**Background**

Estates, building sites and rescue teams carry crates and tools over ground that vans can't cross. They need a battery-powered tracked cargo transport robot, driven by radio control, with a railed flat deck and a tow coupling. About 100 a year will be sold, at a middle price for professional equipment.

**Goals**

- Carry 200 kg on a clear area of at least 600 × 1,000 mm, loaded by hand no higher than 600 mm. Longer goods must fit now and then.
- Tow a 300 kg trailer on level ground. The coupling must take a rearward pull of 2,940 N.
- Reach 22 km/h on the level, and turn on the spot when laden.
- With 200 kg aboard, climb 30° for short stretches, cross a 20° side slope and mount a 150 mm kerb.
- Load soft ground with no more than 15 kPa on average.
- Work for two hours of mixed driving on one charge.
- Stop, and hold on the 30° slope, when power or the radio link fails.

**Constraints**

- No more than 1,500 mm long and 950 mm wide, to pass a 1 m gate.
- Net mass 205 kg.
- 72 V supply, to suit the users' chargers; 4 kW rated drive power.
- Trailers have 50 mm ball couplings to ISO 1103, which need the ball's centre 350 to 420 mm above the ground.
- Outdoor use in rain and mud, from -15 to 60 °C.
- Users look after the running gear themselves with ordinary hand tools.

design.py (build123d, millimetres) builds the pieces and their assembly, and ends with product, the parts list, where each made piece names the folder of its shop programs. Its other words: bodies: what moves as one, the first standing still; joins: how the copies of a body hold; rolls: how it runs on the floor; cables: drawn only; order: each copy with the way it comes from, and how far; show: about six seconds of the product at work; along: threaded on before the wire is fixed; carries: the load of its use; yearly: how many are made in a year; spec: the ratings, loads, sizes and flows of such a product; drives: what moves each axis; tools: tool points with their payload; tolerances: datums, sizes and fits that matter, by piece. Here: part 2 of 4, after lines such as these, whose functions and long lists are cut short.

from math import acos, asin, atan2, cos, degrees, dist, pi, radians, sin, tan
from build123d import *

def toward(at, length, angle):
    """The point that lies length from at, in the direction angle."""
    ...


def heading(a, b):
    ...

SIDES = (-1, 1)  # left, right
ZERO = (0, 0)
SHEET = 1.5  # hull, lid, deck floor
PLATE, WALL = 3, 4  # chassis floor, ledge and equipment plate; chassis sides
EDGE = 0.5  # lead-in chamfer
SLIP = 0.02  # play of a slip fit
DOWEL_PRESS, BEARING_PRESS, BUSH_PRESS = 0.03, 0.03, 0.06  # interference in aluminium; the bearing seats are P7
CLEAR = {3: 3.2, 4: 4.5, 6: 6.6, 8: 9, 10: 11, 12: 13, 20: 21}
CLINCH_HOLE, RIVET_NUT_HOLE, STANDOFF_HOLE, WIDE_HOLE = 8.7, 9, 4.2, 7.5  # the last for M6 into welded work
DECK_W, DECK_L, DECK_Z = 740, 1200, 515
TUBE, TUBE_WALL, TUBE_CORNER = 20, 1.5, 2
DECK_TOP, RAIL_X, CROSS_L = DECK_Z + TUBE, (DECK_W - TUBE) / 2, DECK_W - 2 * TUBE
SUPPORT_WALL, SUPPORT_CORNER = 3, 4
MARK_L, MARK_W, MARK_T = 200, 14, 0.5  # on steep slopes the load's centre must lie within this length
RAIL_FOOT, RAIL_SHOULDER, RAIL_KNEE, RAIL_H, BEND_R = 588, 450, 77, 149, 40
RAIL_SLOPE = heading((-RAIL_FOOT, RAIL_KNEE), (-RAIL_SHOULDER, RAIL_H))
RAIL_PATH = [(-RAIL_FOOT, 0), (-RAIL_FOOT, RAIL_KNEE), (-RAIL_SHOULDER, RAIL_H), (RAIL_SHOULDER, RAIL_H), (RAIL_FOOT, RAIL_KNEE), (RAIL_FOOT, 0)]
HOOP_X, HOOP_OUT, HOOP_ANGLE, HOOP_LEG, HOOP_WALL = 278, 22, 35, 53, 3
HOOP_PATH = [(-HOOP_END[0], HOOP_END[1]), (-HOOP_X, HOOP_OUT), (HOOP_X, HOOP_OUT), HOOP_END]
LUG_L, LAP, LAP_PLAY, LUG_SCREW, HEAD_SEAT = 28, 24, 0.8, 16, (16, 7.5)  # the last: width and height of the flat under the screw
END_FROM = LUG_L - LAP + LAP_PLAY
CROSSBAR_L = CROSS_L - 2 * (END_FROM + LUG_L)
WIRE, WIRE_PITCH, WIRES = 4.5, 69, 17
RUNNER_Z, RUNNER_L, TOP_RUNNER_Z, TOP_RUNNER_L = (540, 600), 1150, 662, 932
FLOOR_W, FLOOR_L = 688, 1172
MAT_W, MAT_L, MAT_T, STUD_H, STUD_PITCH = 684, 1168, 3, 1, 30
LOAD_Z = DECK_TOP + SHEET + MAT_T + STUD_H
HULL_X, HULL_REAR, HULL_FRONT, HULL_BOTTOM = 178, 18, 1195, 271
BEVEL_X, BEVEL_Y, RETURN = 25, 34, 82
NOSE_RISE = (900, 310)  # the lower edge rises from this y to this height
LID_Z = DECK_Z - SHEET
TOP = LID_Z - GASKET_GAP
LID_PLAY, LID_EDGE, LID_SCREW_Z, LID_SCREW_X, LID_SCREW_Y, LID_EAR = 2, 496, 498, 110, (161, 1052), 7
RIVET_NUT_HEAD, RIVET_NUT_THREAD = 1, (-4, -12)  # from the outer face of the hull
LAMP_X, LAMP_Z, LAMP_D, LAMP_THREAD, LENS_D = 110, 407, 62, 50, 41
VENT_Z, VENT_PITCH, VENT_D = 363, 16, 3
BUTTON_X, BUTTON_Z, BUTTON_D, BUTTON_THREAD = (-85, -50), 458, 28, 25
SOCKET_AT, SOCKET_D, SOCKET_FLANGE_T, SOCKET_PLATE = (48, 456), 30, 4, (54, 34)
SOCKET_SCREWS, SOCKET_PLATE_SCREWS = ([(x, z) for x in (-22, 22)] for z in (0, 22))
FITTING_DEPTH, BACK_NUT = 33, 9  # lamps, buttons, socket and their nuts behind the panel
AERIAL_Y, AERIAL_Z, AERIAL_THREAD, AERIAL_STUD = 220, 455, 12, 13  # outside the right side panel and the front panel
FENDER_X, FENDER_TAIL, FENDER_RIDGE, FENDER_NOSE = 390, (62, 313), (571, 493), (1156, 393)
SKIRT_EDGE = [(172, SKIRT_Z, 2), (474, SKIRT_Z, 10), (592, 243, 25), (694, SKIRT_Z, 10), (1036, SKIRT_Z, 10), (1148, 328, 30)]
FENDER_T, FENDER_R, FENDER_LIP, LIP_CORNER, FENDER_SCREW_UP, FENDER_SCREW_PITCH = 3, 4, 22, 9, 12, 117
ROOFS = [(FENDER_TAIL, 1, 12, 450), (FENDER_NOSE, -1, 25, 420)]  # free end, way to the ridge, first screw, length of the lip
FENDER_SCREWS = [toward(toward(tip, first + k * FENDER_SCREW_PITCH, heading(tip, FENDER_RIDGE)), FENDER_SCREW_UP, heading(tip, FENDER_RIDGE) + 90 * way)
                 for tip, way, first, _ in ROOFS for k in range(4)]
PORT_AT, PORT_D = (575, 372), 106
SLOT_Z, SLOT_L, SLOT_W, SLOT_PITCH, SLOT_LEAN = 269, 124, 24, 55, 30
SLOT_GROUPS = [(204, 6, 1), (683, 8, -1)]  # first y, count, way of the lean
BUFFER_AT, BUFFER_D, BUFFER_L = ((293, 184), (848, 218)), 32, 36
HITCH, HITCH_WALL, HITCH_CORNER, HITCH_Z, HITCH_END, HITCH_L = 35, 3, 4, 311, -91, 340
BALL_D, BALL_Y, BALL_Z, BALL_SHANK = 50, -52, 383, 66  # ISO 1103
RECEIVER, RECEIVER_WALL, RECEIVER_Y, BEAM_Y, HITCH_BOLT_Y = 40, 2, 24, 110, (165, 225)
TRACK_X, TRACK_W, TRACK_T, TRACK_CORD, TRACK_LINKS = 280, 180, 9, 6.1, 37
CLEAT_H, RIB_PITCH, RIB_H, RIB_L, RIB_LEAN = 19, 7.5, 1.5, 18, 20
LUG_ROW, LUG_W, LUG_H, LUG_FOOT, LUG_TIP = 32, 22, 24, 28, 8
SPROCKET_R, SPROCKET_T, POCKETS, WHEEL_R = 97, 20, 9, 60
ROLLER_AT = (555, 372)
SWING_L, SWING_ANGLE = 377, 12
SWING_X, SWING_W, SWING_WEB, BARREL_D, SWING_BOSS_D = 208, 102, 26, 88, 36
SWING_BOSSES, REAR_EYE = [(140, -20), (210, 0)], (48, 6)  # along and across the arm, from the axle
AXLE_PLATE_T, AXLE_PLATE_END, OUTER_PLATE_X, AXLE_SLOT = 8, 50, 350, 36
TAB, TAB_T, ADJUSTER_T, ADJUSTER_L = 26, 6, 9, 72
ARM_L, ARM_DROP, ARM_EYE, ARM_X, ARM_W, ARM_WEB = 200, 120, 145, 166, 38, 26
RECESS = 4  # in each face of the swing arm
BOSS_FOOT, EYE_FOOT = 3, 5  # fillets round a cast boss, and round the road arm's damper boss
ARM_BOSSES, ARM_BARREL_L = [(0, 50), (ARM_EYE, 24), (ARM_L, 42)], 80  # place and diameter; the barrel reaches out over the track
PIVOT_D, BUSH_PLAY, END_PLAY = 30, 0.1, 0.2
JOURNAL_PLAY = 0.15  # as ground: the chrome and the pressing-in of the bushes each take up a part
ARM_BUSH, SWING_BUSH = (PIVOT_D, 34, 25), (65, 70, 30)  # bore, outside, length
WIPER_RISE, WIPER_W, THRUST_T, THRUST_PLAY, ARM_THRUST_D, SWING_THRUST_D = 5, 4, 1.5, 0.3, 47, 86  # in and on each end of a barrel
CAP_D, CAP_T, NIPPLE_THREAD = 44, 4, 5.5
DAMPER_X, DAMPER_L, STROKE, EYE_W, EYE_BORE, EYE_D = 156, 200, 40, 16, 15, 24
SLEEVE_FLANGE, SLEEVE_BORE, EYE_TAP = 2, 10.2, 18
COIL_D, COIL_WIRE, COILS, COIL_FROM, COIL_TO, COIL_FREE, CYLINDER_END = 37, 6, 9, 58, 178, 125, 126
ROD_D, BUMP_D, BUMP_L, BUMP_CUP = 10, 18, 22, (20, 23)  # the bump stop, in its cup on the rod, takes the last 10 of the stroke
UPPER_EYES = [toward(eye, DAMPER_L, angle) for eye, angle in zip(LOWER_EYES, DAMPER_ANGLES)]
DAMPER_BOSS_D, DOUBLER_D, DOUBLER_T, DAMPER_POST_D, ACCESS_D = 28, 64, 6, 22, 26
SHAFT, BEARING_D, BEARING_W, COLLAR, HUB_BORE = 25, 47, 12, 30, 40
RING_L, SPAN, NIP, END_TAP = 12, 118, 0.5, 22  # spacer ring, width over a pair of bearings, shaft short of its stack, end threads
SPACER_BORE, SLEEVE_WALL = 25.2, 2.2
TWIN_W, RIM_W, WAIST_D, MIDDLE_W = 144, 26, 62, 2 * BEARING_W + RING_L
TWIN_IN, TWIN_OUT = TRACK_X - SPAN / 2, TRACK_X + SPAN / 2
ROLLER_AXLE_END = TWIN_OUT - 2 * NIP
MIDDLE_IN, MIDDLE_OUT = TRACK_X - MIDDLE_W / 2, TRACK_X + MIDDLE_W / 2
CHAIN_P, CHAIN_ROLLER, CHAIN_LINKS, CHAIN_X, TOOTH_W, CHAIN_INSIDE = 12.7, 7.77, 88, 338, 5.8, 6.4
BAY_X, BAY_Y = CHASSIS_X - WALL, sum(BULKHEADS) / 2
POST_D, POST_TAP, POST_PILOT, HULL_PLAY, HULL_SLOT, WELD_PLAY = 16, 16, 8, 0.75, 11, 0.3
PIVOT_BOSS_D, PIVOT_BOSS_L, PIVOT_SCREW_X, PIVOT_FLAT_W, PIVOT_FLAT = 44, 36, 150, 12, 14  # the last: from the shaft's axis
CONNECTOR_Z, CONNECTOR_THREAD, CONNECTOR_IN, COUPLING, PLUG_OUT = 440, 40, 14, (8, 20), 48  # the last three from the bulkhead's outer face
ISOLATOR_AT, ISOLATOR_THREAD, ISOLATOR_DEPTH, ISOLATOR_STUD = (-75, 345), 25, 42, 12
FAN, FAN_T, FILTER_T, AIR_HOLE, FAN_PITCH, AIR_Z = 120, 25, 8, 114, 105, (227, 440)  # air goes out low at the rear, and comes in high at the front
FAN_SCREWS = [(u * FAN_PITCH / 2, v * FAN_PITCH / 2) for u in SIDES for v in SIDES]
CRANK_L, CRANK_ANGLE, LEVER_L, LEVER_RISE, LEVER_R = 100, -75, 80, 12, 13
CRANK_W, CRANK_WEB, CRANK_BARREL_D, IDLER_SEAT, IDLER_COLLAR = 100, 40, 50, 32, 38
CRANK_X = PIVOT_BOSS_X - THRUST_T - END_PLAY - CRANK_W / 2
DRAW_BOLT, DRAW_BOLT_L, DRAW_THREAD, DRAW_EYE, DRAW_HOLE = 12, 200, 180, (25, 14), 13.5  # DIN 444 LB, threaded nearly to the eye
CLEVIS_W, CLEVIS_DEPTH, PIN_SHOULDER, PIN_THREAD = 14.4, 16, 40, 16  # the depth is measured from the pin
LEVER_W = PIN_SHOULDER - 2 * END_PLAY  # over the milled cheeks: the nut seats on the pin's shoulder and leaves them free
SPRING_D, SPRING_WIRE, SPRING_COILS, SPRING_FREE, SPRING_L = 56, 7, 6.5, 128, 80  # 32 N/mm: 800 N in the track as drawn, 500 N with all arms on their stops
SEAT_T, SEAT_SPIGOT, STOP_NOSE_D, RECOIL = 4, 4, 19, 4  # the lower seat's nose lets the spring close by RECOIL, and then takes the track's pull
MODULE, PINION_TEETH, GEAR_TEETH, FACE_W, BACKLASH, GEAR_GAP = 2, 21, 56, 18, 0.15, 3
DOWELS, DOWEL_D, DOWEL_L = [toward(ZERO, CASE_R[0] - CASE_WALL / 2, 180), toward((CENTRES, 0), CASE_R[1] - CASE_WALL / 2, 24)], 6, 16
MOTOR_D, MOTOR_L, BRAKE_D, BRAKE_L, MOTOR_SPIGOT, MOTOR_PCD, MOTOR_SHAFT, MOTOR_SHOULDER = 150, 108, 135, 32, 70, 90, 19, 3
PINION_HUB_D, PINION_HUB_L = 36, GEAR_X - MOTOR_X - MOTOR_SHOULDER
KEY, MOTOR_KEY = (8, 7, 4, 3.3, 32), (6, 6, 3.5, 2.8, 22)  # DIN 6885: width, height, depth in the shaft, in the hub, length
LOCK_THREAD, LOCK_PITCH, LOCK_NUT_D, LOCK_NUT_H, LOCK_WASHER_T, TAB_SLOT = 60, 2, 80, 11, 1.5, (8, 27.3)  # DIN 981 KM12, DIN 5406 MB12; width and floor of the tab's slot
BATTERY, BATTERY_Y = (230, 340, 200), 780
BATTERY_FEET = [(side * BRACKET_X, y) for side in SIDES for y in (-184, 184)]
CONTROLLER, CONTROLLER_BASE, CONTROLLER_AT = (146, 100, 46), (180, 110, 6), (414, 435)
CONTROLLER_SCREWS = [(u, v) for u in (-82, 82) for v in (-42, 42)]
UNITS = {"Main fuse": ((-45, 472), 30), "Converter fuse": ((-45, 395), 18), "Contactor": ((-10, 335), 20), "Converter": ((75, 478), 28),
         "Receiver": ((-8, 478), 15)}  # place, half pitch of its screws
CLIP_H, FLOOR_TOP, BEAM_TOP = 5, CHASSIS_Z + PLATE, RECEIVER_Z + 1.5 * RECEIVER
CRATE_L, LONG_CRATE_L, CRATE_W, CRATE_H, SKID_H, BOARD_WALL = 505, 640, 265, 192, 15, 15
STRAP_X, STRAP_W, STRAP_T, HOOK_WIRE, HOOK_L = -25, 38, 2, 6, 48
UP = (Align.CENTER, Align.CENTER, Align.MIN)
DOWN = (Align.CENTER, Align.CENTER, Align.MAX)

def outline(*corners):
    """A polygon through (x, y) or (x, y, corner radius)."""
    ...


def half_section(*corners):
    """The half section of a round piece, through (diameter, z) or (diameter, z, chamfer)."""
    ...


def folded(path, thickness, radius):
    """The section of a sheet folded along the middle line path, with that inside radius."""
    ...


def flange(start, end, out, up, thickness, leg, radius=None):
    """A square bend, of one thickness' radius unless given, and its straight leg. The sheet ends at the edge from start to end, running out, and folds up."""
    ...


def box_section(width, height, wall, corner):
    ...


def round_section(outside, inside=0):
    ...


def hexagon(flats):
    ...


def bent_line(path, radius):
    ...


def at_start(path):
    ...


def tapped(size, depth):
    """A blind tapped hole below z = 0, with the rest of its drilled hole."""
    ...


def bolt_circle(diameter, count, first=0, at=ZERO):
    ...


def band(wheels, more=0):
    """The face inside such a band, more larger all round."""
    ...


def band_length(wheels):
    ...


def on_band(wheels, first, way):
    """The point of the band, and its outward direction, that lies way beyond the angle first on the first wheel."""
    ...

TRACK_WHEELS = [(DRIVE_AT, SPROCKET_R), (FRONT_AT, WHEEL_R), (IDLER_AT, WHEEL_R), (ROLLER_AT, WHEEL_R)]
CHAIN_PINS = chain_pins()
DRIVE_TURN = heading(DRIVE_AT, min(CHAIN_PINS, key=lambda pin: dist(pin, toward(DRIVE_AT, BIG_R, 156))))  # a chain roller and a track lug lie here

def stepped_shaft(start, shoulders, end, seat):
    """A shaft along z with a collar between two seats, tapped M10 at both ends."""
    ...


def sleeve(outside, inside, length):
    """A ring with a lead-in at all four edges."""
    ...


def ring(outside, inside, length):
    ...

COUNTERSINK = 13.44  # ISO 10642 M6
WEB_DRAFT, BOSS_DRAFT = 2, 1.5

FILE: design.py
def arm_half(rim, web, bosses, recess=None, feet=None):
    """What lies above the parting of a sand-cast arm: half the web, with its recess, and (centre, diameter, height) bosses, each with a fillet at its foot."""
    with BuildPart() as p:
        extrude(band(rim), web / 2, taper=WEB_DRAFT)
        for at, diameter, height in bosses:
            with Locations(at):
                Cone(diameter / 2 + height * tan(radians(BOSS_DRAFT)), diameter / 2, height, align=UP)
        for (at, *_), radius in zip(bosses, feet or len(bosses) * [BOSS_FOOT]):
            face = p.faces().filter_by(Plane.XY).filter_by_position(Axis.Z, web / 2 - 0.1, web / 2 + 0.1)[0]
            fillet(face.inner_wires().sort_by_distance((*at, web / 2))[0].edges(), radius)
        if recess:
            extrude(Plane.XY.offset(web / 2) * band(recess), -RECESS, taper=30, mode=Mode.SUBTRACT)
            fillet(p.faces().filter_by(Plane.XY).sort_by(Axis.Z)[1].edges(), 4)
    return p.part


def pivot_bore(bush, start, end, nipple):
    """The seat of two bushes, that of a wiper in each end, and the thread of the nipple, at (x, z), that greases the room between the bushes."""
    seat, wiper = bush[1] - BUSH_PRESS, bush[0] + 2 * WIPER_RISE
    mouth = [(0, 0), (wiper + 2 * EDGE, 0), (wiper, EDGE), (wiper, WIPER_W), (seat + 2 * EDGE, WIPER_W), (seat, WIPER_W + EDGE)]
    with BuildPart() as p:
        revolve(half_section(*((d, start + z) for d, z in mouth), *((d, end - z) for d, z in mouth[::-1])))
        extrude(Plane((0, 0, nipple[1]), z_dir=(1, 0, 0)) * round_section(6), nipple[0] + 1)
    return p.part


ARM_BARREL = (-ARM_W / 2, ARM_BARREL_L - ARM_W / 2)
ARM_NIPPLE, SWING_NIPPLE, CRANK_NIPPLE = (26, 22), (51, 0), (32, 0)


def road_arm_casting():
    """The web is solid, since the wheel on one side and the damper on the other twist it."""
    rim, feet = [(ZERO, 31), ((ARM_L, 0), 27)], (BOSS_FOOT, EYE_FOOT, BOSS_FOOT)
    inner, outer = (arm_half(rim, ARM_WEB, [((x, 0), d, ARM_W / 2 if x else abs(end)) for x, d in ARM_BOSSES], feet=feet) for end in ARM_BARREL)
    with BuildPart() as p:
        add(outer)
        mirror(inner, about=Plane.XY)
    return p.part


def make_road_arm():
    with BuildPart() as p:
        add(road_arm_casting())
        add(pivot_bore(ARM_BUSH, *ARM_BARREL, ARM_NIPPLE), mode=Mode.SUBTRACT)
        with Locations((ARM_L, 0)):
            Hole(SHAFT / 2)
        with Locations(Pos(ARM_EYE, 0, -ARM_W / 2) * Rot(180, 0, 0)):
            add(tapped(10, EYE_TAP), mode=Mode.SUBTRACT)
    return p.part


SWING_TAP = 26


def swing_arm_casting():
    rim = [(SWING_BOSSES[0], 25), ((SWING_L, 0), SWING_NIPPLE[0]), (SWING_BOSSES[1], 26)]
    bosses = [((SWING_L, 0), BARREL_D, SWING_W / 2), *((at, SWING_BOSS_D, SWING_W / 2) for at in SWING_BOSSES)]
    with BuildPart() as p:
        add(arm_half(rim, SWING_WEB, bosses, [((262, -7), 24), ((296, -5), 27)]))
        mirror(about=Plane.XY)
    return p.part


def make_swing_arm():
    with BuildPart() as p:
        add(swing_arm_casting())
        with Locations((SWING_L, 0)):
            add(pivot_bore(SWING_BUSH, -SWING_W / 2, SWING_W / 2, SWING_NIPPLE), mode=Mode.SUBTRACT)
        with Locations(*(Pos(*at) * Rot(turn, 0, 0) * Pos(0, 0, SWING_W / 2) for at in SWING_BOSSES for turn in (0, 180))):
            add(tapped(12, SWING_TAP), mode=Mode.SUBTRACT)
    return p.part


CRANK_PIN, CRANK_AXLE = (-LEVER_L, 0), toward(ZERO, CRANK_L, CRANK_ANGLE + LEVER_RISE)


def idler_crank_casting():
    """Its pivot is the origin, and its lever points to -x."""
    with BuildPart() as p:
        add(arm_half([(ZERO, CRANK_NIPPLE[0]), (CRANK_AXLE, 29)], CRANK_WEB, [(ZERO, CRANK_BARREL_D, CRANK_W / 2), (CRANK_AXLE, 48, CRANK_W / 2)]))
        extrude(band([(ZERO, 22), (CRANK_PIN, LEVER_R)]), CRANK_WEB / 2, taper=WEB_DRAFT)
        for side in SIDES:  # the lever's roots
            fillet(p.edges().sort_by_distance((-CRANK_BARREL_D / 2, side * 19, CRANK_WEB / 4))[0], 6)
        mirror(about=Plane.XY)
    return p.part


def make_idler_crank():
    with BuildPart() as p:
        add(idler_crank_casting())
        add(pivot_bore(ARM_BUSH, -CRANK_W / 2, CRANK_W / 2, CRANK_NIPPLE), rotation=(0, 0, 90), mode=Mode.SUBTRACT)
        with Locations(CRANK_AXLE):
            Hole(IDLER_SEAT / 2)
        with Locations(CRANK_PIN):
            Hole(DRAW_BOLT / 2)
            Box(2 * CLEVIS_DEPTH, CRANK_WEB, CLEVIS_W, mode=Mode.SUBTRACT)
        with Locations(*(Pos(*CRANK_PIN) * Rot(turn, 0, 0) * Pos(0, 0, LEVER_W / 2) for turn in (0, 180))):
            Box(2 * LEVER_R, CRANK_WEB, CRANK_WEB, align=UP, mode=Mode.SUBTRACT)
    return p.part


CRANK_SPACER = (PIVOT_BOSS_D, PIVOT_D + 1, 2 * (CRANK_X - CRANK_W / 2 - THRUST_T - END_PLAY))  # outside, bore, length


def make_crank_spacer():
    return ring(*CRANK_SPACER)


def spring_seat(*nose):
    rim, spigot, top = SPRING_D + 2, SPRING_D - 2 * SPRING_WIRE - 1, SEAT_T + SEAT_SPIGOT
    skin = [(rim, 0), (rim, SEAT_T, EDGE), (spigot, SEAT_T), (spigot, top, 1), *nose]
    with BuildPart() as p:
        revolve(half_section((DRAW_HOLE, 0), *skin, (DRAW_HOLE, skin[-1][1])))
    return p.part


def make_spring_seat():
    return spring_seat()


def make_recoil_stop():
    """The spring's lower seat."""
    return spring_seat((STOP_NOSE_D, SEAT_T + SEAT_SPIGOT), (STOP_NOSE_D, SEAT_T + SPRING_L - SEAT_SPIGOT - RECOIL, EDGE))


def make_idler_spring():
    return plain_ring(SPRING_D, SPRING_D - 2 * SPRING_WIRE, SPRING_L)


PLATE_HOLES, PLATE_HOLE_D = [(28, -14), (62, -14)], 5


def make_axle_plate():
    with BuildPart() as p:
        with BuildSketch():
            add(outline((-AXLE_PLATE_END, -11), (-25, -22, 20), (60, -24, 60), (145, -46, 25), (232, -17, 16), (232, 22, 16), (40, 25, 60), (-25, 22, 20),
                        (-AXLE_PLATE_END, 11)))
            SlotOverall(AXLE_SLOT, 12.4, mode=Mode.SUBTRACT)
        extrude(amount=AXLE_PLATE_T)
        with Locations(*SWING_BOSSES):
            Hole(CLEAR[12] / 2)
        with Locations(*PLATE_HOLES):
            Hole(PLATE_HOLE_D / 2)
    return p.part


def make_adjuster_tab():
    with BuildPart() as p:
        with BuildSketch():
            RectangleRounded(TAB, TAB, 2)
        extrude(amount=TAB_T)
        Hole(CLEAR[8] / 2)
    return p.part


def make_plate_spacer():
    return ring(COLLAR, CLEAR[12], OUTER_PLATE_X - SWING_X - SWING_W)


def make_spacer_ring():
    return ring(COLLAR, SPACER_BORE, RING_L)


def make_spacer_tube():
    return ring(COLLAR, SPACER_BORE, SPAN - 2 * BEARING_W)


def make_middle_axle():
    return stepped_shaft(NIP, (ARM_W, MIDDLE_IN - ARM_X), MIDDLE_OUT - NIP - ARM_X, SHAFT - SLIP)


def make_front_axle():
    return stepped_shaft(NIP, (ARM_W, TWIN_IN - ARM_X), TWIN_OUT - NIP - ARM_X, SHAFT - SLIP)


IDLER_X = CRANK_X - CRANK_W / 2


def make_idler_axle():
    """Thickest where it leaves the crank, and tapered toward the wheel."""
    shoulder, end, held, seat = TWIN_IN - IDLER_X, TWIN_OUT - NIP - IDLER_X, IDLER_SEAT - SLIP, SHAFT - SLIP
    with BuildPart() as p:
        revolve(half_section((0, NIP), (held, NIP, 1), (held, CRANK_W), (IDLER_COLLAR, CRANK_W, EDGE), (IDLER_COLLAR, CRANK_W + 30), (COLLAR, shoulder - 20),
                             (COLLAR, shoulder, EDGE), (seat, shoulder), (seat, end, EDGE), (0, end)))
        with Locations(Pos(0, 0, end), Pos(0, 0, NIP) * Rot(180, 0, 0)):
            add(tapped(10, END_TAP), mode=Mode.SUBTRACT)
    return p.part


def make_roller_axle():
    with BuildPart() as p:
        Cylinder((SHAFT - SLIP) / 2, 2 * ROLLER_AXLE_END)
        with Locations(*(Rot(turn, 0, 0) * Pos(0, 0, ROLLER_AXLE_END) for turn in (0, 180))):
            add(tapped(10, END_TAP), mode=Mode.SUBTRACT)
    return p.part


def make_twin_wheel():
    """Straddles the track's two rows of lugs."""
    seat, face, shoulder = BEARING_D - BEARING_PRESS, TWIN_W / 2, (SPAN - END_PLAY) / 2 - BEARING_W
    with BuildPart() as p:
        revolve(half_section((HUB_BORE, 0), (WAIST_D, 0), (WAIST_D, face - RIM_W), (2 * WHEEL_R, face - RIM_W), (2 * WHEEL_R, face, 2), (96, face),
                             (70, SPAN / 2), (seat, SPAN / 2, EDGE), (seat, shoulder), (HUB_BORE, shoulder)))
        mirror(about=Plane.XY)
    return p.part


def make_middle_wheel():
    """Runs between the track's two rows of lugs."""
    seat, face, shoulder = BEARING_D - BEARING_PRESS, MIDDLE_W / 2, (RING_L - END_PLAY) / 2
    with BuildPart() as p:
        revolve(half_section((HUB_BORE, 0), (2 * WHEEL_R, 0), (2 * WHEEL_R, face, 3), (seat, face, EDGE), (seat, shoulder), (HUB_BORE, shoulder)))
        mirror(about=Plane.XY)
    return p.part


# ---- Hull, lid and fenders ----

def hull_end(bottom, fender_screw):
    """An end panel with its bevels and returns; its outer face is y = 0."""
    x, middle = HULL_X - SHEET / 2, SHEET / 2
    half = [(HULL_X - BEVEL_X - 0.4, middle), (x, BEVEL_Y + 0.2), (x, RETURN)]
    with BuildPart() as p:
        extrude(Plane.XY.offset(bottom) * folded([(-u, v) for u, v in half[::-1]] + half, SHEET, SHEET), TOP - bottom)
        with BuildSketch(Plane.XZ):
            for side in SIDES:
                with Locations((side * LAMP_X, LAMP_Z)):
                    Circle(LAMP_THREAD / 2 + 0.25)
                with Locations((side * LID_SCREW_X, LID_SCREW_Z)):
                    Circle(RIVET_NUT_HOLE / 2)
                with Locations((side * LAMP_X, VENT_Z)), GridLocations(VENT_PITCH, 0, 2, 1):
                    Circle(VENT_D / 2)
        extrude(amount=-SHEET, mode=Mode.SUBTRACT)
        with BuildSketch(Plane.YZ):
            with Locations(fender_screw):
                SlotOverall(HULL_SLOT, WIDE_HOLE)
        extrude(amount=HULL_X, both=True, mode=Mode.SUBTRACT)
    return p.part


def make_rear_panel():
    with BuildPart() as p:
        add(hull_end(HULL_BOTTOM, (FENDER_SCREWS[0][0] - HULL_REAR, FENDER_SCREWS[0][1])))
        with BuildSketch(Plane.XZ):
            with Locations(*((x, BUTTON_Z) for x in BUTTON_X)):
                Circle(BUTTON_THREAD / 2 + 0.15)
            with Locations(SOCKET_AT):
                Circle(SOCKET_D / 2 + 0.25)
                with Locations(*SOCKET_SCREWS, *SOCKET_PLATE_SCREWS):
                    Circle(CLEAR[4] / 2)
            with Locations((0, HITCH_Z)):
                RectangleRounded(RECEIVER + 3, RECEIVER + 3, 1)
        extrude(amount=-SHEET, mode=Mode.SUBTRACT)
    return p.part


def make_socket_plate():
    with BuildPart() as p:
        with BuildSketch():
            with Locations((0, SOCKET_PLATE_SCREWS[0][1] / 2)):
                RectangleRounded(*SOCKET_PLATE, 6)
            Circle(SOCKET_D / 2 + 0.25, mode=Mode.SUBTRACT)
        extrude(amount=SHEET)
        with Locations(*SOCKET_SCREWS, *SOCKET_PLATE_SCREWS):
            Hole(CLEAR[4] / 2)
    return p.part


def make_front_panel():
    with BuildPart() as p:
        add(hull_end(NOSE_RISE[1], (HULL_FRONT - FENDER_SCREWS[4][0], FENDER_SCREWS[4][1])))
        with BuildSketch(Plane.XZ), Locations((0, AERIAL_Z)):
            Circle(AERIAL_THREAD / 2 + 0.15)
        extrude(amount=-SHEET, mode=Mode.SUBTRACT)
    return p.part


def make_left_side_panel():
    rear, front = HULL_REAR + RETURN, HULL_FRONT - RETURN
    with BuildPart() as p:
        with BuildSketch():
            add(outline((rear, HULL_BOTTOM), (NOSE_RISE[0], HULL_BOTTOM), (front - 30, NOSE_RISE[1]), (front, NOSE_RISE[1]), (front, TOP), (rear, TOP)))
            with Locations((ROLLER_AT[0], HULL_BOTTOM)):  # the hull is let down until this slot's end sits on the roller sleeve
                SlotOverall(2 * (ROLLER_AT[1] - HULL_BOTTOM) + COLLAR, COLLAR + 2, rotation=90, mode=Mode.SUBTRACT)
                Rectangle(COLLAR + 6, COLLAR + 6, rotation=45, mode=Mode.SUBTRACT)
            with Locations(*(at for at in FENDER_SCREWS if rear < at[0] < front)):
                SlotOverall(HULL_SLOT, WIDE_HOLE, mode=Mode.SUBTRACT)
            with Locations(*UPPER_EYES):  # for a socket on the upper damper bolts
                Circle(ACCESS_D / 2, mode=Mode.SUBTRACT)
            with Locations(*((y, LID_SCREW_Z) for y in LID_SCREW_Y)):
                Circle(RIVET_NUT_HOLE / 2, mode=Mode.SUBTRACT)
        extrude(amount=SHEET)
    return p.part


def make_right_side_panel():
    with BuildPart() as p:
        add(make_left_side_panel())
        with Locations((AERIAL_Y, AERIAL_Z)):
            Hole(AERIAL_THREAD / 2 + 0.15)
    return p.part


def lid_screws(out):
    """The places of the lid's screws, out from the hull's outer face, z outward: rear, front, left, right."""
    ends = [Plane((side * LID_SCREW_X, y + way * out, LID_SCREW_Z), (1, 0, 0), (0, way, 0)) for y, way in ((HULL_REAR, -1), (HULL_FRONT, 1)) for side in SIDES]
    sides = [Plane((side * (HULL_X + out), y, LID_SCREW_Z), (0, 1, 0), (side, 0, 0)) for side in SIDES for y in LID_SCREW_Y]
    return [plane.location for plane in ends + sides]


def make_hull_lid():
    inset, under = SHEET - LID_PLAY, LID_Z
    x, bevel = HULL_X - inset, atan2(BEVEL_Y, BEVEL_X)
    narrow, back = HULL_X - BEVEL_X - inset * tan(bevel / 2), BEVEL_Y + inset * tan(pi / 4 - bevel / 2)
    right = [(narrow, HULL_REAR + inset), (x, HULL_REAR + back), (x, HULL_FRONT - back), (narrow, HULL_FRONT - inset)]
    corners = right + [(-u, v) for u, v in right[::-1]]
    with BuildPart() as p:
        extrude(Plane.XY.offset(under) * outline(*corners), SHEET)
        for a, b in zip(corners, corners[1:] + corners[:1]):
            way = heading(a, b)
            add(flange((*toward(a, 0.8, way), under), (*toward(b, -0.8, way), under), toward(ZERO, 1, way - 90), (0, 0, -1), SHEET, under - SHEET - LID_EDGE))
        with Locations(*lid_screws(LID_PLAY)):
            Cylinder(LID_EAR, SHEET, align=UP)
            Cylinder(WIDE_HOLE / 2, SHEET, align=UP, mode=Mode.SUBTRACT)
    return p.part


def make_right_fender():
    """A skirt whose outer face is x = 0, two roofs folded inward, and on each a lip that lies on the hull."""
    t, bend, width = FENDER_T, FENDER_T + FENDER_R, FENDER_X - HULL_X
    ups = [heading(tip, FENDER_RIDGE) + 90 * way for tip, way, _, _ in ROOFS]
    tail, nose = (toward(roof[0], -bend, up) for roof, up in zip(ROOFS, ups))
    ridge = toward(FENDER_RIDGE, -bend / cos(radians(ups[0] - ups[1]) / 2), sum(ups) / 2)
    with BuildPart() as p:
        with BuildSketch(Plane.YZ):
            add(outline(tail, *SKIRT_EDGE, nose, ridge))
            with Locations(PORT_AT):
                Circle(PORT_D / 2, mode=Mode.SUBTRACT)
            for first, count, way in SLOT_GROUPS:
                with Locations(*((first + k * SLOT_PITCH, SLOT_Z) for k in range(count))):
                    SlotOverall(SLOT_L, SLOT_W, rotation=90 + way * SLOT_LEAN, mode=Mode.SUBTRACT)
            with Locations(*BUFFER_AT):
                Circle(CLEAR[8] / 2, mode=Mode.SUBTRACT)
        extrude(amount=-t)
        for (tip, _, _, lip), root, up in zip(ROOFS, (tail, nose), ups):
            along, normal = heading(tip, FENDER_RIDGE), (0, *toward(ZERO, 1, up))
            add(flange((-t, *root), (-t, *toward(ridge, -0.2, along)), normal, (-1, 0, 0), t, width - 2 * bend, FENDER_R))
            add(flange((bend - width, *tip), (bend - width, *toward(tip, lip, along)), (-1, 0, 0), normal, t, FENDER_LIP - FENDER_R, FENDER_R))
            fillet(p.edges().filter_by(Axis.X).sort_by_distance((t / 2 - width, *toward(tip, FENDER_LIP, up)))[0], LIP_CORNER)
        with BuildSketch(Plane.YZ.offset(-width)):
            with Locations(*FENDER_SCREWS):
                Circle(WIDE_HOLE / 2)
        extrude(amount=t, mode=Mode.SUBTRACT)
    return p.part


def make_left_fender():
    return mirror(make_right_fender(), Plane.YZ)


# ---- Deck ----

def deck_tube(length, wall=TUBE_WALL, corner=TUBE_CORNER):
    with BuildPart() as p:
        extrude(Plane.YZ * box_section(TUBE, TUBE, wall, corner), length / 2, both=True)
    return p.part


def make_deck_side_tube():
    return deck_tube(DECK_L)


def make_deck_cross_tube():
    return deck_tube(CROSS_L)


def make_deck_support_tube():
    """Thick enough for the whole load on one side's overhang."""
    return deck_tube(CROSS_L, SUPPORT_WALL, SUPPORT_CORNER)


def make_deck_floor():
    with BuildPart() as p:
        with BuildSketch():
            RectangleRounded(FLOOR_W, FLOOR_L, 3)
        extrude(amount=SHEET)
    return p.part


def make_side_rail():
    with BuildPart() as p:
        sweep(at_start(RAIL_PATH) * round_section(TUBE, TUBE - 2 * TUBE_WALL), bent_line(RAIL_PATH, BEND_R))
    return p.part


def make_lashing_hoop():
    with BuildPart() as p:
        sweep(at_start(HOOP_PATH) * round_section(TUBE, TUBE - 2 * HOOP_WALL), bent_line(HOOP_PATH, BEND_R))
        split(bisect_by=Plane.XZ, keep=Keep.BOTTOM)
    return p.part


def make_crossbar():
    with BuildPart() as p:
        extrude(Plane.YZ * round_section(TUBE, TUBE - 2 * TUBE_WALL), CROSSBAR_L / 2, both=True)
    return p.part


def make_crossbar_end():
    """A solid half lap, so that the crossbar unscrews from its lugs for long loads."""
    with BuildPart() as p:
        extrude(Plane.YZ * round_section(TUBE), LUG_L)
        Box(2 * LAP, 2 * TUBE, TUBE, align=DOWN, mode=Mode.SUBTRACT)
        with Locations((LUG_SCREW - END_FROM, 0, HEAD_SEAT[1])):
            Box(HEAD_SEAT[0], TUBE, TUBE, align=UP, mode=Mode.SUBTRACT)
            Hole(CLEAR[8] / 2)
    return p.part


def make_crossbar_lug():
    with BuildPart() as p:
        extrude(Plane.YZ * round_section(TUBE), LUG_L)
        with Locations((LUG_L, 0)):
            Box(2 * LAP, 2 * TUBE, TUBE, align=UP, mode=Mode.SUBTRACT)
        with Locations((LUG_SCREW, 0)):
            Hole(8 / 2)
    return p.part


def wire(length, mitre=0):
    with BuildPart() as p:
        Cylinder(WIRE / 2, length + WIRE, align=UP)
        split(bisect_by=Plane(Pos(0, 0, length) * Rot(0, -mitre, 0)), keep=Keep.BOTTOM)
    return p.part


def upright_cut(number):
    """Length and mitre of an upright wire, counted from the middle, that stands on the side tube and ends under the rail."""
    down = max(number * WIRE_PITCH - RAIL_SHOULDER, 0)
    mitre = RAIL_SLOPE if down else 0
    return RAIL_H - down * tan(radians(mitre)) - TUBE / 2 / cos(radians(mitre)), mitre


def make_upright_wire():
    return wire(*upright_cut(0))


def make_shoulder_wire():
    return wire(*upright_cut(WIRES // 2 - 1))


def make_end_wire():
    return wire(*upright_cut(WIRES // 2))


def make_runner_wire():
    return wire(RUNNER_L)


def make_top_wire():
    return wire(TOP_RUNNER_L)


# ---- Bought: running gear ----

def make_track():
    """Lies in x and y as it does in the robot's y and z. In the features, x is the height over the band's cords."""
    cords = [(at, radius + TRACK_CORD) for at, radius in TRACK_WHEELS]
    pitch, skin, edge = band_length(cords) / TRACK_LINKS, TRACK_T - TRACK_CORD, TRACK_W / 2

    def places(shift):
        return [Location(*on_band(cords, DRIVE_TURN, k * pitch + shift)) for k in range(TRACK_LINKS)]

    knobs = [Rot(0, 0, 180), Pos(0, -19), Pos(0, 19)]
    with BuildPart() as cleat:
        with BuildSketch(Plane.YZ):
            add(outline((-15, -edge), (15, -edge), (6, -46), (6, 46), (15, edge), (-15, edge), (-6, 46), (-6, -46)))
            with Locations(*knobs):
                add(outline((5, -12), (15, -6), (15, 6), (5, 12)))
        extrude(amount=skin + CLEAT_H)
        crown = outline((0, -edge + 1), (skin + 2, -edge + 1), (skin + CLEAT_H, -42), (skin + CLEAT_H, 42), (skin + 2, edge - 1), (0, edge - 1))
        extrude(Plane.XZ * crown, pitch / 2, both=True, mode=Mode.INTERSECT)
        with BuildSketch(Plane.YZ.offset(skin + CLEAT_H)):  # sipes
            Rectangle(1.5, 72)
            with Locations(*knobs):
                add(outline((4, -7), (11, -3.5), (11, 3.5), (4, 7)))
        extrude(amount=-RIB_H, mode=Mode.SUBTRACT)
    with BuildPart() as lugs:
        tooth = outline((0, -LUG_FOOT / 2 - 2.5), (0, LUG_FOOT / 2 + 2.5), (-TRACK_CORD - LUG_H, LUG_TIP / 2), (-TRACK_CORD - LUG_H, -LUG_TIP / 2))
        for side in SIDES:
            extrude(Plane.XY.offset(side * LUG_ROW) * tooth, LUG_W / 2, both=True)
    with BuildPart() as rib:
        extrude(Plane.XZ * outline((skin - 1, -3), (skin + RIB_H, 0), (skin - 1, 3)), RIB_L / 2, both=True)
    with BuildPart() as spine:
        extrude(outline((skin - 1, -0.9), (skin + RIB_H + 0.2, 0), (skin - 1, 0.9)), edge - 4, both=True)
    herringbone = [place * Pos(0, 0, side * (k + 0.8) * RIB_PITCH) * Rot(row * side * RIB_LEAN, 0, 0) * rib.part
                   for row in SIDES for place in places(pitch / 2 + row * (RIB_L / 2 + 1.5)) for side in SIDES for k in range(11)]
    with BuildPart() as p:
        extrude(band(TRACK_WHEELS, TRACK_T), edge, both=True)
        extrude(band(TRACK_WHEELS), edge, both=True, mode=Mode.SUBTRACT)
        with Locations(*places(0)):
            add([cleat.part, lugs.part])
        add(herringbone + [place * spine.part for place in places(pitch / 2)], clean=False)
    return p.part


def make_chain():
    links = list(zip(CHAIN_PINS, CHAIN_PINS[1:] + CHAIN_PINS[:1]))
    places = [Location(toward(a, dist(a, b) / 2, heading(a, b)), heading(a, b)) for a, b in links]
    leaf, inside, half = 1.5, CHAIN_INSIDE / 2, CHAIN_P / 2
    edge = [(half + 5.4, 2), (half + 2.2, 5.5), (half - 2, 5.5), (0, 4), (2 - half, 5.5), (-half - 2.2, 5.5), (-half - 5.4, 2)]
    with BuildPart() as inner_link:
        for side in SIDES:
            extrude(Plane.XY.offset(side * inside) * outline(*edge, *((-x, -y) for x, y in edge)), side * leaf)
        with GridLocations(CHAIN_P, 0, 2, 1):
            Cylinder(CHAIN_ROLLER / 2, CHAIN_INSIDE)
    with BuildPart() as outer_link:
        for side in SIDES:
            extrude(Plane.XY.offset(side * (inside + leaf - 0.2)) * outline(*((way * 0.96 * x, way * 0.88 * y) for way in SIDES for x, y in edge)), side * leaf)
            for x in (-half, half):
                extrude(Pos(x, 0, side * (inside + leaf)) * hexagon(4), side * (leaf + 0.8))
    with BuildPart() as p:
        add([place * (inner_link, outer_link)[k % 2].part for k, place in enumerate(places)], clean=False)
    return p.part


def make_damper_body():
    """z runs from the lower eye to the upper one, and the eyes' pins lie along x."""
    with BuildPart() as p:
        revolve(half_section((0, 8), (14, 8), (14, 14), (28, 14, 2), (28, 28, 1), (24, 28), (24, COIL_FROM - 6), (COIL_D, COIL_FROM - 6, 1), (COIL_D, COIL_FROM),
                             (24, COIL_FROM), (24, CYLINDER_END, 1), (ROD_D + 0.1, CYLINDER_END), (ROD_D + 0.1, CYLINDER_END - 10),
                             (19, CYLINDER_END - 10), (19, 50), (0, 50)))
        with Locations((0, 0, COIL_FROM - 6)), PolarLocations(COIL_D / 2, 6):  # notches of the preload ring
            Box(5, 5, 4, align=UP, mode=Mode.SUBTRACT)
        extrude(Plane.YZ * round_section(EYE_D, EYE_BORE), (EYE_W - END_PLAY) / 2, both=True)
    return p.part


def make_damper_rod():
    piston, rim, (inside, outside) = CYLINDER_END - 10, CYLINDER_END + STROKE, BUMP_CUP
    with BuildPart() as p:
        revolve(half_section((0, piston - 10), (18.9, piston - 10), (18.9, piston), (ROD_D, piston), (ROD_D, COIL_TO),
                             (inside, COIL_TO), (inside, rim), (outside, rim), (outside, COIL_TO), (COIL_D, COIL_TO),
                             (COIL_D, COIL_TO + 5, 2), (14, COIL_TO + 5), (14, DAMPER_L - 8), (0, DAMPER_L - 8)))
        extrude(Pos(0, 0, DAMPER_L) * (Plane.YZ * round_section(EYE_D, EYE_BORE)), (EYE_W - END_PLAY) / 2, both=True)
    return p.part


def make_bump_stop():
    with BuildPart() as p:
        revolve(half_section((ROD_D, 0), (BUMP_D, 0, 2), (BUMP_D, BUMP_L), (ROD_D, BUMP_L)))
    return p.part


def make_damper_spring():
    rise = COIL_TO - COIL_FROM - COIL_WIRE
    with BuildPart() as p:
        with BuildLine():
            coil = Helix(rise / COILS, rise, (COIL_D - COIL_WIRE) / 2, center=(0, 0, COIL_WIRE / 2))
        with BuildSketch(Plane(coil @ 0, z_dir=coil % 0)):
            Circle(COIL_WIRE / 2)
        sweep(is_frenet=True)
    return p.part

def make_chain_adjuster():
    with BuildPart() as p:
        Cylinder(13, ADJUSTER_T)
        extrude(Plane.YZ * round_section(8), -ADJUSTER_L)
        Hole(12.3 / 2)
    return p.part


def plain_ring(outside, inside, length):
    with BuildPart() as p:
        extrude(round_section(outside, inside), length)
    return p.part


def make_bearing_inner_ring():
    return plain_ring(32, SHAFT, BEARING_W)


def make_bearing_outer_ring():
    return plain_ring(BEARING_D, 32.5, BEARING_W)


def make_lip_seal(shaft, outside, width):
    """Its open side is z = 0."""
    web, back = shaft + 4, width - 1.2
    with BuildPart() as p:
        revolve(half_section((outside, 0), (outside, width), (shaft + 2, width), (shaft, 2), (shaft, 0.5), (web, 0.5), (web, back), (outside - 3, back), (outside - 3, 0)))
    return p.part


def make_wiper(bush):
    return make_lip_seal(bush[0] - JOURNAL_PLAY, bush[0] + 2 * WIPER_RISE, WIPER_W)


def make_bush(bore, outside, length):
    return sleeve(outside, bore, length)


def make_grease_nipple():  # DIN 71412 A M6
    with BuildPart() as p:
        revolve(shank(6, NIPPLE_THREAD))
        extrude(hexagon(7), 3)
        revolve(half_section((0, 3), (4.5, 3), (4.5, 6), (6.5, 7.5), (6.5, 8.5), (4, 10), (0, 10)))
    return p.part


def make_draw_bolt():
    """Its eye lies along x, and its shank points down."""
    with BuildPart() as p:
        revolve(shank(DRAW_BOLT, DRAW_BOLT_L))
        extrude(Plane.YZ * round_section(DRAW_EYE[0]), DRAW_EYE[1] / 2, both=True)
        extrude(Plane.YZ * round_section(DRAW_BOLT), DRAW_EYE[1], both=True, mode=Mode.SUBTRACT)
    return p.part


def make_lever_pin():  # ISO 7379 12, thread M10
    pin = DRAW_BOLT - 2 * SLIP
    with BuildPart() as p:
        revolve(shank(10, PIN_SHOULDER + PIN_THREAD))
        revolve(half_section((0, -PIN_SHOULDER), (pin, -PIN_SHOULDER), (pin, 0), (18, 0), (18, 9, 1), (0, 9)))
        extrude(Plane.XY.offset(9) * hexagon(6), -5, mode=Mode.SUBTRACT)
    return p.part


def make_lock_nut():
    with BuildPart() as p:
        revolve(half_section((LOCK_THREAD, 0), (LOCK_NUT_D, 0, 1), (LOCK_NUT_D, LOCK_NUT_H, 2), (LOCK_THREAD, LOCK_NUT_H)))
        with PolarLocations(LOCK_NUT_D / 2, 4):
            Box(6, 7, LOCK_NUT_H, align=UP, mode=Mode.SUBTRACT)
    return p.part


def make_tab_washer():
    """Its inner tab lies in the housing's slot, and one outer tab is bent into a slot of the nut."""
    rim = LOCK_NUT_D / 2 - 1
    with BuildPart() as p:
        with BuildSketch():
            add(round_section(2 * rim, LOCK_THREAD + THRUST_PLAY))
            with PolarLocations(rim, 16, 360 / 17, 360 * 16 / 17):
                Rectangle(8, 6)
            with Locations((TAB_SLOT[1] + END_PLAY, 0)):
                Rectangle(5, TAB_SLOT[0] - 2 * END_PLAY, align=(Align.MIN, Align.CENTER))
        extrude(amount=LOCK_WASHER_T)
        with Locations((rim - 1, 0)):
            Box(LOCK_WASHER_T, 6, 6, align=UP)
    return p.part


def make_key(width, height, depth, hub_depth, length):
    """x = 0 is the shaft's skin."""
    with BuildPart() as p:
        with BuildSketch(Plane.YZ.offset(-depth)):
            SlotOverall(length, width, rotation=90)
        extrude(amount=height)
    return p.part


# ---- Bought: electrics ----

GLAND_R, GLAND_ANGLE, GLANDS = 88, 135, (15, 35, 55)  # the three phases leave upward, toward the jackshaft, so far behind the face


def make_motor_stator():
    """Its face is z = 0, and the shaft points to +z."""
    with BuildPart() as p:
        revolve(half_section((25.1, 2), (MOTOR_SPIGOT - 2 * SLIP, 2, EDGE), (MOTOR_SPIGOT - 2 * SLIP, 0), (MOTOR_D, 0, 4), (MOTOR_D, -MOTOR_L, 4), (25.1, -MOTOR_L),
                             (25.1, 14 - MOTOR_L), (87, 14 - MOTOR_L), (87, -14), (25.1, -14)))
        with Locations(*((0, 0, -z) for z in (20, 28, 36, 76, 84, 92))):
            add(plain_ring(MOTOR_D + 2, MOTOR_D - 10, 4), mode=Mode.SUBTRACT)
        for z in GLANDS:
            extrude(Plane((*toward(ZERO, GLAND_R, GLAND_ANGLE), -z), z_dir=(*toward(ZERO, -1, GLAND_ANGLE), 0)) * hexagon(15), 20)
        with Locations(*bolt_circle(MOTOR_PCD, 4)):
            Hole(6 / 2, 12)
    return p.part


def make_motor_rotor():
    end, shaft = MOTOR_SHOULDER + PINION_HUB_L + FACE_W, MOTOR_SHAFT - SLIP
    with BuildPart() as p:
        revolve(half_section((0, end), (shaft, end, EDGE), (shaft, MOTOR_SHOULDER), (25, MOTOR_SHOULDER), (25, -14.2), (40, -14.2), (40, -22), (85, -22),
                             (85, 22 - MOTOR_L),
                             (40, 22 - MOTOR_L), (40, 14.2 - MOTOR_L), (25, 14.2 - MOTOR_L), (25, -MOTOR_L - 20), (0, -MOTOR_L - 20)))
        with Locations((MOTOR_SHAFT / 2, 0, MOTOR_SHOULDER + 1 + MOTOR_KEY[4] / 2)):
            add(make_key(*MOTOR_KEY))
    return p.part


def make_motor_brake():
    with BuildPart() as p:
        revolve(half_section((26, 0), (BRAKE_D, 0), (BRAKE_D, -BRAKE_L, 3), (0, -BRAKE_L), (0, -22), (26, -22)))
    return p.part


BATTERY_POLES, POLE_H = {"plus": (-45, 130), "minus": (10, 162), "charge": (45, 185), "wake": (-25, 185)}, 12  # (x, height) on its rear face
TERMINAL_U, TERMINAL_V, TERMINAL_H, TERMINAL_D = 60, 19, 22, 13  # the controller's five power terminals
STUDS = {"Main fuse": (30, 32), "Converter fuse": (18, 28), "Contactor": (14, 60)}  # half pitch, height


def make_battery():
    with BuildPart() as p:
        Box(*BATTERY, align=UP)
        fillet(p.edges().filter_by(Axis.Y), 6)
        with GridLocations(2 * (BAY_X - 32), BATTERY[1] + 2, 2, 2):  # feet
            Box(60, 50, PLATE, align=UP)
        with Locations(*BATTERY_FEET):
            Hole(WIDE_HOLE / 2)
        with Locations((0, 0, BATTERY[2])), GridLocations(0, BATTERY[1] - 100, 1, 2):  # strap handles
            Box(140, 25, 7, align=UP)
            Box(110, 25, 4, align=UP, mode=Mode.SUBTRACT)
        with BuildSketch(Plane.XZ.offset(BATTERY[1] / 2)):
            with Locations(*BATTERY_POLES.values()):
                RectangleRounded(30, 20, 4)
        extrude(amount=POLE_H)
    return p.part


def make_motor_controller():
    height = CONTROLLER[2]
    with BuildPart() as p:
        Box(*CONTROLLER_BASE, align=UP)
        Box(*CONTROLLER, align=UP)
        fillet(p.edges().filter_by(Axis.Z), 6)
        with Locations((0, 0, height)), GridLocations(0, 12, 1, 5):
            Box(60, 6, 16, mode=Mode.SUBTRACT)
        with Locations((TERMINAL_U, 0, height)), GridLocations(0, TERMINAL_V, 1, 5):
            Cylinder(TERMINAL_D / 2, TERMINAL_H, align=UP)
        with Locations(*CONTROLLER_SCREWS):
            Hole(CLEAR[6] / 2)
    return p.part


def unit_base(name, width, length, height):
    """The case of an electric unit, with two M4 threads in its foot."""
    with BuildPart() as p:
        Box(width, length, height, align=UP)
        fillet(p.edges().filter_by(Axis.Z), 4)
        with GridLocations(0, 2 * UNITS[name][1], 1, 2):
            Hole(4 / 2, 9)
        if name in STUDS:
            half, top = STUDS[name]
            with Locations((0, -half, height), (0, half, height)):
                Cylinder(9, top - height, align=UP)
    return p.part


def make_main_fuse():
    with BuildPart() as p:
        add(unit_base("Main fuse", 32, 84, 18))
        Box(20, 36, 28, align=UP)
    return p.part


def make_converter_fuse():
    with BuildPart() as p:
        add(unit_base("Converter fuse", 24, 58, 16))
        Box(14, 16, 24, align=UP)
    return p.part


def make_isolator():
    """Its case stands behind z = 0, and its neck and knob come through the bulkhead."""
    with BuildPart() as p:
        revolve(half_section((0, -30), (50, -30, 2), (50, 0), (ISOLATOR_THREAD, 0), (ISOLATOR_THREAD, 16, 1), (0, 16)))
        with Locations((0, 0, 16)):
            Box(7, 22, 20, align=UP)
        with GridLocations(2 * ISOLATOR_STUD, 0, 2, 1):
            Cylinder(8, ISOLATOR_DEPTH, align=DOWN)
    return p.part


def make_contactor():
    with BuildPart() as p:
        add(unit_base("Contactor", 56, 56, 12))
        with Locations((0, 0, 12)):
            Cylinder(26, 38, align=UP)
    return p.part


def make_converter():
    with BuildPart() as p:
        add(unit_base("Converter", 74, 74, 32))
        with Locations((0, 0, 32)), GridLocations(9, 0, 7, 1):
            Box(4, 74, 14, mode=Mode.SUBTRACT)
    return p.part


def make_receiver():
    return unit_base("Receiver", 28, 46, 15)


def make_aerial():
    with BuildPart() as p:
        revolve(shank(AERIAL_THREAD, AERIAL_STUD))
        revolve(half_section((0, 0), (44, 0), (44, 12, 4), (0, 12)))
    return p.part


def make_bay_connector():
    size = CONNECTOR_THREAD
    with BuildPart() as p:
        revolve(half_section((0, -CONNECTOR_IN), (size, -CONNECTOR_IN, 1), (size, 0), (size + 10, 0), (size + 10, 4, 1), (size, 4), (size, COUPLING[1], 1), (0, COUPLING[1])))
    return p.part


def make_hull_plug():
    size, (start, end) = CONNECTOR_THREAD, COUPLING
    with BuildPart() as p:
        revolve(half_section((0, end), (size, end), (size, start), (size + 8, start, 1), (size + 8, end + 8, 2), (size - 2, end + 8), (size - 2, PLUG_OUT, 3), (0, PLUG_OUT)))
    return p.part


def make_cable_clip():
    with BuildPart() as p:
        Box(26, 20, 2, align=UP)
        Box(20, 10, 2 * CLIP_H, align=UP)
        with BuildSketch(Plane.XZ):
            with Locations((0, CLIP_H)):
                SlotOverall(15, 5)
                Rectangle(2, 2 * CLIP_H, align=(Align.CENTER, Align.MIN))
        extrude(amount=5, both=True, mode=Mode.SUBTRACT)
    return p.part


def fan_frame(thickness):
    with BuildPart() as p:
        with BuildSketch():
            RectangleRounded(FAN, FAN, 6)
        extrude(amount=thickness)
        Hole(AIR_HOLE / 2)
        with Locations(*FAN_SCREWS):
            Hole(CLEAR[4] / 2)
    return p.part


def make_fan():
    with BuildPart() as p:
        add(fan_frame(FAN_T))
        Cylinder(22, FAN_T - 2, align=UP)
        with PolarLocations(0, 2, 0, 180):  # struts
            Box(FAN, 4, 3, align=UP)
        with Locations((0, 0, 14)), PolarLocations(37, 7):  # the impeller is drawn as one with its motor
            Box(36, 22, 1.5, rotation=(40, 0, 0))
    return p.part


def make_air_filter():
    """Louvres that shed water; the mat behind them isn't drawn."""
    with BuildPart() as p:
        with Locations((0, 0, FILTER_T / 2)), GridLocations(0, 11, 1, 9):
            Box(FAN, 1.5, FILTER_T + 1, rotation=(45, 0, 0))
        Cylinder(AIR_HOLE / 2 + 1, FILTER_T, align=UP, mode=Mode.INTERSECT)
        add(fan_frame(FILTER_T))
    return p.part


def make_lamp():
    with BuildPart() as p:
        revolve(half_section((0, -FITTING_DEPTH), (LAMP_THREAD, -FITTING_DEPTH, 2), (LAMP_THREAD, 0), (LAMP_D, 0), (LAMP_D, 5, 2), (LENS_D + 8, 5),
                             (LENS_D, 2), (LENS_D, -2), (0, -2)))
    return p.part


def make_lamp_lens():
    with BuildPart() as p:
        revolve(Plane.XZ * outline((0, -2), (LENS_D / 2, -2), (LENS_D / 2, 2), (14, 4, 20), (5, 4), (4, 3), (0, 3)))
    return p.part


def make_button():
    with BuildPart() as p:
        revolve(half_section((0, -FITTING_DEPTH), (20, -FITTING_DEPTH), (20, -18), (BUTTON_THREAD, -18), (BUTTON_THREAD, 0), (BUTTON_D, 0), (BUTTON_D, 2.5, 1.5),
                             (19, 2.5), (19, 1.5), (16, 1.5), (16, 2.5), (0, 2.5)))
    return p.part


def make_charge_socket():
    """z = 0 is the rear panel; its flange lies on the socket plate."""
    with BuildPart() as p:
        with BuildSketch(Plane.XY.offset(SHEET)):
            add(band([(SOCKET_SCREWS[1], 5.5), (ZERO, 17), (SOCKET_SCREWS[0], 5.5), (ZERO, 17)]))
            with Locations(*SOCKET_SCREWS):
                Circle(CLEAR[4] / 2, mode=Mode.SUBTRACT)
        extrude(amount=SOCKET_FLANGE_T)
        Cylinder(SOCKET_D / 2, FITTING_DEPTH, align=DOWN)
        Cylinder(SOCKET_D / 2, 14, align=UP)
        with BuildSketch(Plane.XY.offset(13)):  # the sprung cap
            Circle(16)
            add(outline((-8, 0), (8, 0), (8, 21), (-8, 21)))
        extrude(amount=5)
        extrude(Plane.YZ * outline((14, SHEET), (24, SHEET), (24, 12), (14, 12)), 10.5, both=True)
        for diameter, width in ((8, 16), (6, 21), (3, 24)):  # its knuckle, the ears and the pin
            extrude(Plane((0, 21, 14), z_dir=(1, 0, 0)) * round_section(diameter), width / 2, both=True)
    return p.part


# ---- Bought: fittings and fasteners ----

def make_tow_ball():
    centre = BALL_Z - HITCH_Z - HITCH / 2
    with BuildPart() as p:
        with Locations((0, 0, centre)):
            Sphere(BALL_D / 2)
        split(bisect_by=Plane.XY.offset(centre + 22.5), keep=Keep.BOTTOM)
        revolve(Plane.XZ * outline((0, -BALL_SHANK), (8, -BALL_SHANK), (10, 2 - BALL_SHANK), (10, 0), (22, 0), (22, 8, 2), (14, 14, 6), (14, centre), (0, centre)))
        with Locations((0, 0, 15)), GridLocations(0, 34, 1, 2):  # spanner flats
            Box(30, 10, 14, align=UP, mode=Mode.SUBTRACT)
        with GridLocations(0, 51, 1, 2):  # flats of the flange
            Box(30, 10, 14, align=UP, mode=Mode.SUBTRACT)
    return p.part


def make_buffer():
    with BuildPart() as p:
        revolve(Plane.XZ * outline((0, -13), (4, -13), (4, 0), (BUFFER_D / 2, 0), (BUFFER_D / 2, 4), (BUFFER_D / 2 - 0.5, 4), (BUFFER_D / 2 - 2, BUFFER_L, 13),
                                   (0, BUFFER_L)))
    return p.part


def make_tube_plug():
    with BuildPart() as p:
        with BuildSketch():
            RectangleRounded(TUBE - 1, TUBE - 1, TUBE_CORNER)
        extrude(amount=1.5)
        extrude(box_section(TUBE - 2 * TUBE_WALL, TUBE - 2 * TUBE_WALL, 1.5, 2), -12)
    return p.part


def make_load_mark():
    with BuildPart() as p:
        Box(MARK_L, MARK_W, MARK_T, align=UP)
    return p.part


def make_deck_mat():
    columns, rows = int(MAT_W // STUD_PITCH), int(MAT_L // STUD_PITCH)
    with BuildPart() as stud:
        extrude(outline((-15, 0), (0, -4), (15, 0), (0, 4)), STUD_H)
    with BuildPart() as p:
        Box(MAT_W, MAT_L, MAT_T, align=UP)
        with Locations(*(Pos((i - (columns - 1) / 2) * STUD_PITCH, (j - (rows - 1) / 2) * STUD_PITCH, MAT_T) * Rot(0, 0, 45 + 90 * ((i + j) % 2))
                         for i in range(columns) for j in range(rows))):
            add(stud.part, clean=False)
    return p.part


CAP_HEAD = {3: (5.5, 2.5), 4: (7, 3), 6: (10, 5), 8: (13, 6)}  # ISO 4762: head, key
HEX = {4: (7, 2.8, 3.2, 5), 8: (13, 5.3, 6.8, 9.2), 10: (16, 6.4, 8.4, 11.4), 12: (18, 7.5, 10.8, 14.4), 20: (30, 12.5, 18, 18)}  # flats, head, nut, lock nut
SMALL_WASHER, EYE_WASHER, LARGE_WASHER, SEALING_WASHER = (12, 1.6), (20, 2), (30, 2.5), (14, 1)  # ISO 7089 M6 and M10, ISO 7093 M10, DIN 7603 8


def shank(size, length):
    return half_section((0, 0), (size, 0), (size, -length, min(0.6, 0.12 * size)), (0, -length))


def make_cap_screw(size, length, washer=(0, 0)):
    (head, key), seat = CAP_HEAD[size], washer[1]
    with BuildPart() as p:
        revolve(shank(size, length - seat))
        if seat:
            Cylinder(washer[0] / 2, seat, align=UP)
        revolve(half_section((0, seat), (head, seat), (head, seat + size, size / 10), (0, seat + size)))
        extrude(Plane.XY.offset(seat + size) * hexagon(key), -0.55 * size, mode=Mode.SUBTRACT)
    return p.part


def hex_body(flats, height):
    with BuildPart() as p:
        extrude(hexagon(flats), height)
        revolve(half_section((0, 0), (0.98 * flats, 0), (1.2 * flats, 0.07 * flats), (1.2 * flats, height - 0.07 * flats), (0.98 * flats, height), (0, height)),
                mode=Mode.INTERSECT)
    return p.part


def make_hex_bolt(size, length, washer=(0, 0)):
    seat = washer[1]
    with BuildPart() as p:
        revolve(shank(size, length - seat))
        if seat:
            Cylinder(washer[0] / 2, seat, align=UP)
        with Locations((0, 0, seat)):
            add(hex_body(*HEX[size][:2]))
    return p.part


def make_nut(size):
    flats, _, height, locking = HEX[size]
    with BuildPart() as p:
        add(hex_body(flats, height))
        if locking > height:
            with Locations((0, 0, height)):
                Cone(0.47 * flats, 0.4 * flats, locking - height, align=UP)
        Hole(size / 2)
    return p.part


def make_back_nut(thread, flats):
    with BuildPart() as p:
        extrude(hexagon(flats), BACK_NUT)
        Hole(thread / 2)
    return p.part


def make_button_screw(length):  # ISO 7380 M8
    with BuildPart() as p:
        revolve(shank(8, length))
        revolve(Plane.XZ * outline((0, 0), (7, 0), (7, 1.4, 1), (2.9, 4.4), (0, 4.4)))
        extrude(Plane.XY.offset(4.4) * hexagon(5), -2.6, mode=Mode.SUBTRACT)
    return p.part


def make_countersunk_screw(length):  # ISO 10642 M6
    with BuildPart() as p:
        revolve(shank(6, length))
        Cone(3, COUNTERSINK / 2, COUNTERSINK / 2 - 3, align=DOWN)
        extrude(hexagon(4), -2.6, mode=Mode.SUBTRACT)
    return p.part


def make_set_screw(size):  # ISO 4026, as long as it is thick
    with BuildPart() as p:
        revolve(shank(size, size))
        extrude(hexagon(size / 2), -0.4 * size, mode=Mode.SUBTRACT)
    return p.part


def make_dowel():
    with BuildPart() as p:
        revolve(half_section((0, 0), (DOWEL_D, 0, 0.6), (DOWEL_D, DOWEL_L, 0.6), (0, DOWEL_L)))
    return p.part


def make_clinch_nut():
    with BuildPart() as p:
        revolve(half_section((6, -0.9), (CLINCH_HOLE, -0.9), (CLINCH_HOLE, 0), (11, 0), (11, 4), (6, 4)))
    return p.part


def make_rivet_nut():  # drawn without the bulge that setting raises behind the sheet
    """The lid's rim passes its bevelled head with play, and the screw draws the rim onto it."""
    start, end = RIVET_NUT_THREAD
    with BuildPart() as p:
        revolve(half_section((6, end), (RIVET_NUT_HOLE, end, EDGE), (RIVET_NUT_HOLE, 0), (13, 0), (10.5, RIVET_NUT_HEAD), (7, RIVET_NUT_HEAD), (7, start), (6, start)))
    return p.part


# ---- Cargo ----

def make_crate(length):
    """A boarded crate on two skids, with its latches toward -y."""
    end, front, rim, latch = length / 2, -CRATE_W / 2, CRATE_H - BOARD_WALL, length / 2 - 125
    with BuildPart() as hasp:
        extrude(Plane.YZ * outline((1, rim - 80), (-6, rim - 80), (-9, rim - 16), (-13, rim - 14, 2), (-13, rim - 5, 3), (1, rim - 5)), 14, both=True)
        extrude(Plane.YZ * outline((40, CRATE_H - 1), (1, CRATE_H - 1), (1, rim + 2), (-3, rim + 2), (-11, CRATE_H + 2, 3), (-9, CRATE_H + 13, 4),
                                   (10, CRATE_H + 12, 8), (40, CRATE_H + 2)), 16, both=True)
        with BuildSketch(Plane.XZ.offset(6)):
            with Locations((0, rim + 3)):
                RectangleRounded(44, 40, 10)
                RectangleRounded(36, 32, 6, mode=Mode.SUBTRACT)
        extrude(amount=4)
        with Locations((0, -7, rim - 70)):
            Cylinder(1.5, 32, rotation=(0, 90, 0))
    with BuildPart() as p:
        with Locations((0, 0, SKID_H)):
            Box(length - 26, CRATE_W, CRATE_H - SKID_H, align=UP)
            with GridLocations(0, CRATE_W - BOARD_WALL, 1, 2), Locations((0, 0, 12)):  # side boards
                Box(length, BOARD_WALL, rim - SKID_H - 12, align=UP)
            with GridLocations(length - 14, CRATE_W - 90, 2, 2):  # battens
                Box(14, 56, CRATE_H - SKID_H - 4, align=UP)
            with GridLocations(end - 19 - 9, 0, 3, 1):  # steel bands
                Box(18, CRATE_W + 2, rim - SKID_H - 2, align=UP)
        with GridLocations(length - 145, 0, 2, 1):  # skids
            Box(43, CRATE_W - 6, SKID_H, align=UP)
        with Locations((0, 0, 110)), GridLocations(length + 16, 0, 2, 1):  # handles
            Box(16, CRATE_W - 36, 40)
        for z in (SKID_H + 12, 100, rim):  # seams
            with Locations((0, 0, z)), GridLocations(end - 28, CRATE_W, 2, 2):
                Box(end - 46, 3, 1.5, mode=Mode.SUBTRACT)
        with Locations((-latch, front, 0), (latch, front, 0)):
            add(hasp.part)
    return p.part


HOOK_R = (TUBE + HOOK_WIRE) / 2
HOOKS = [((-HOOP_OUT, DECK_Z + TUBE / 2), 66, 1), ((DECK_L + HOOP_OUT, DECK_Z + TUBE / 2), 152, -1)]  # hoop, direction of the pull, side of the shank
HOOK_EYES = [toward(toward(at, HOOK_R, pull + 90 * way), HOOK_L, pull) for at, pull, way in HOOKS]
STRAP_TOP = LOAD_Z + 2 * CRATE_H + STRAP_T / 2
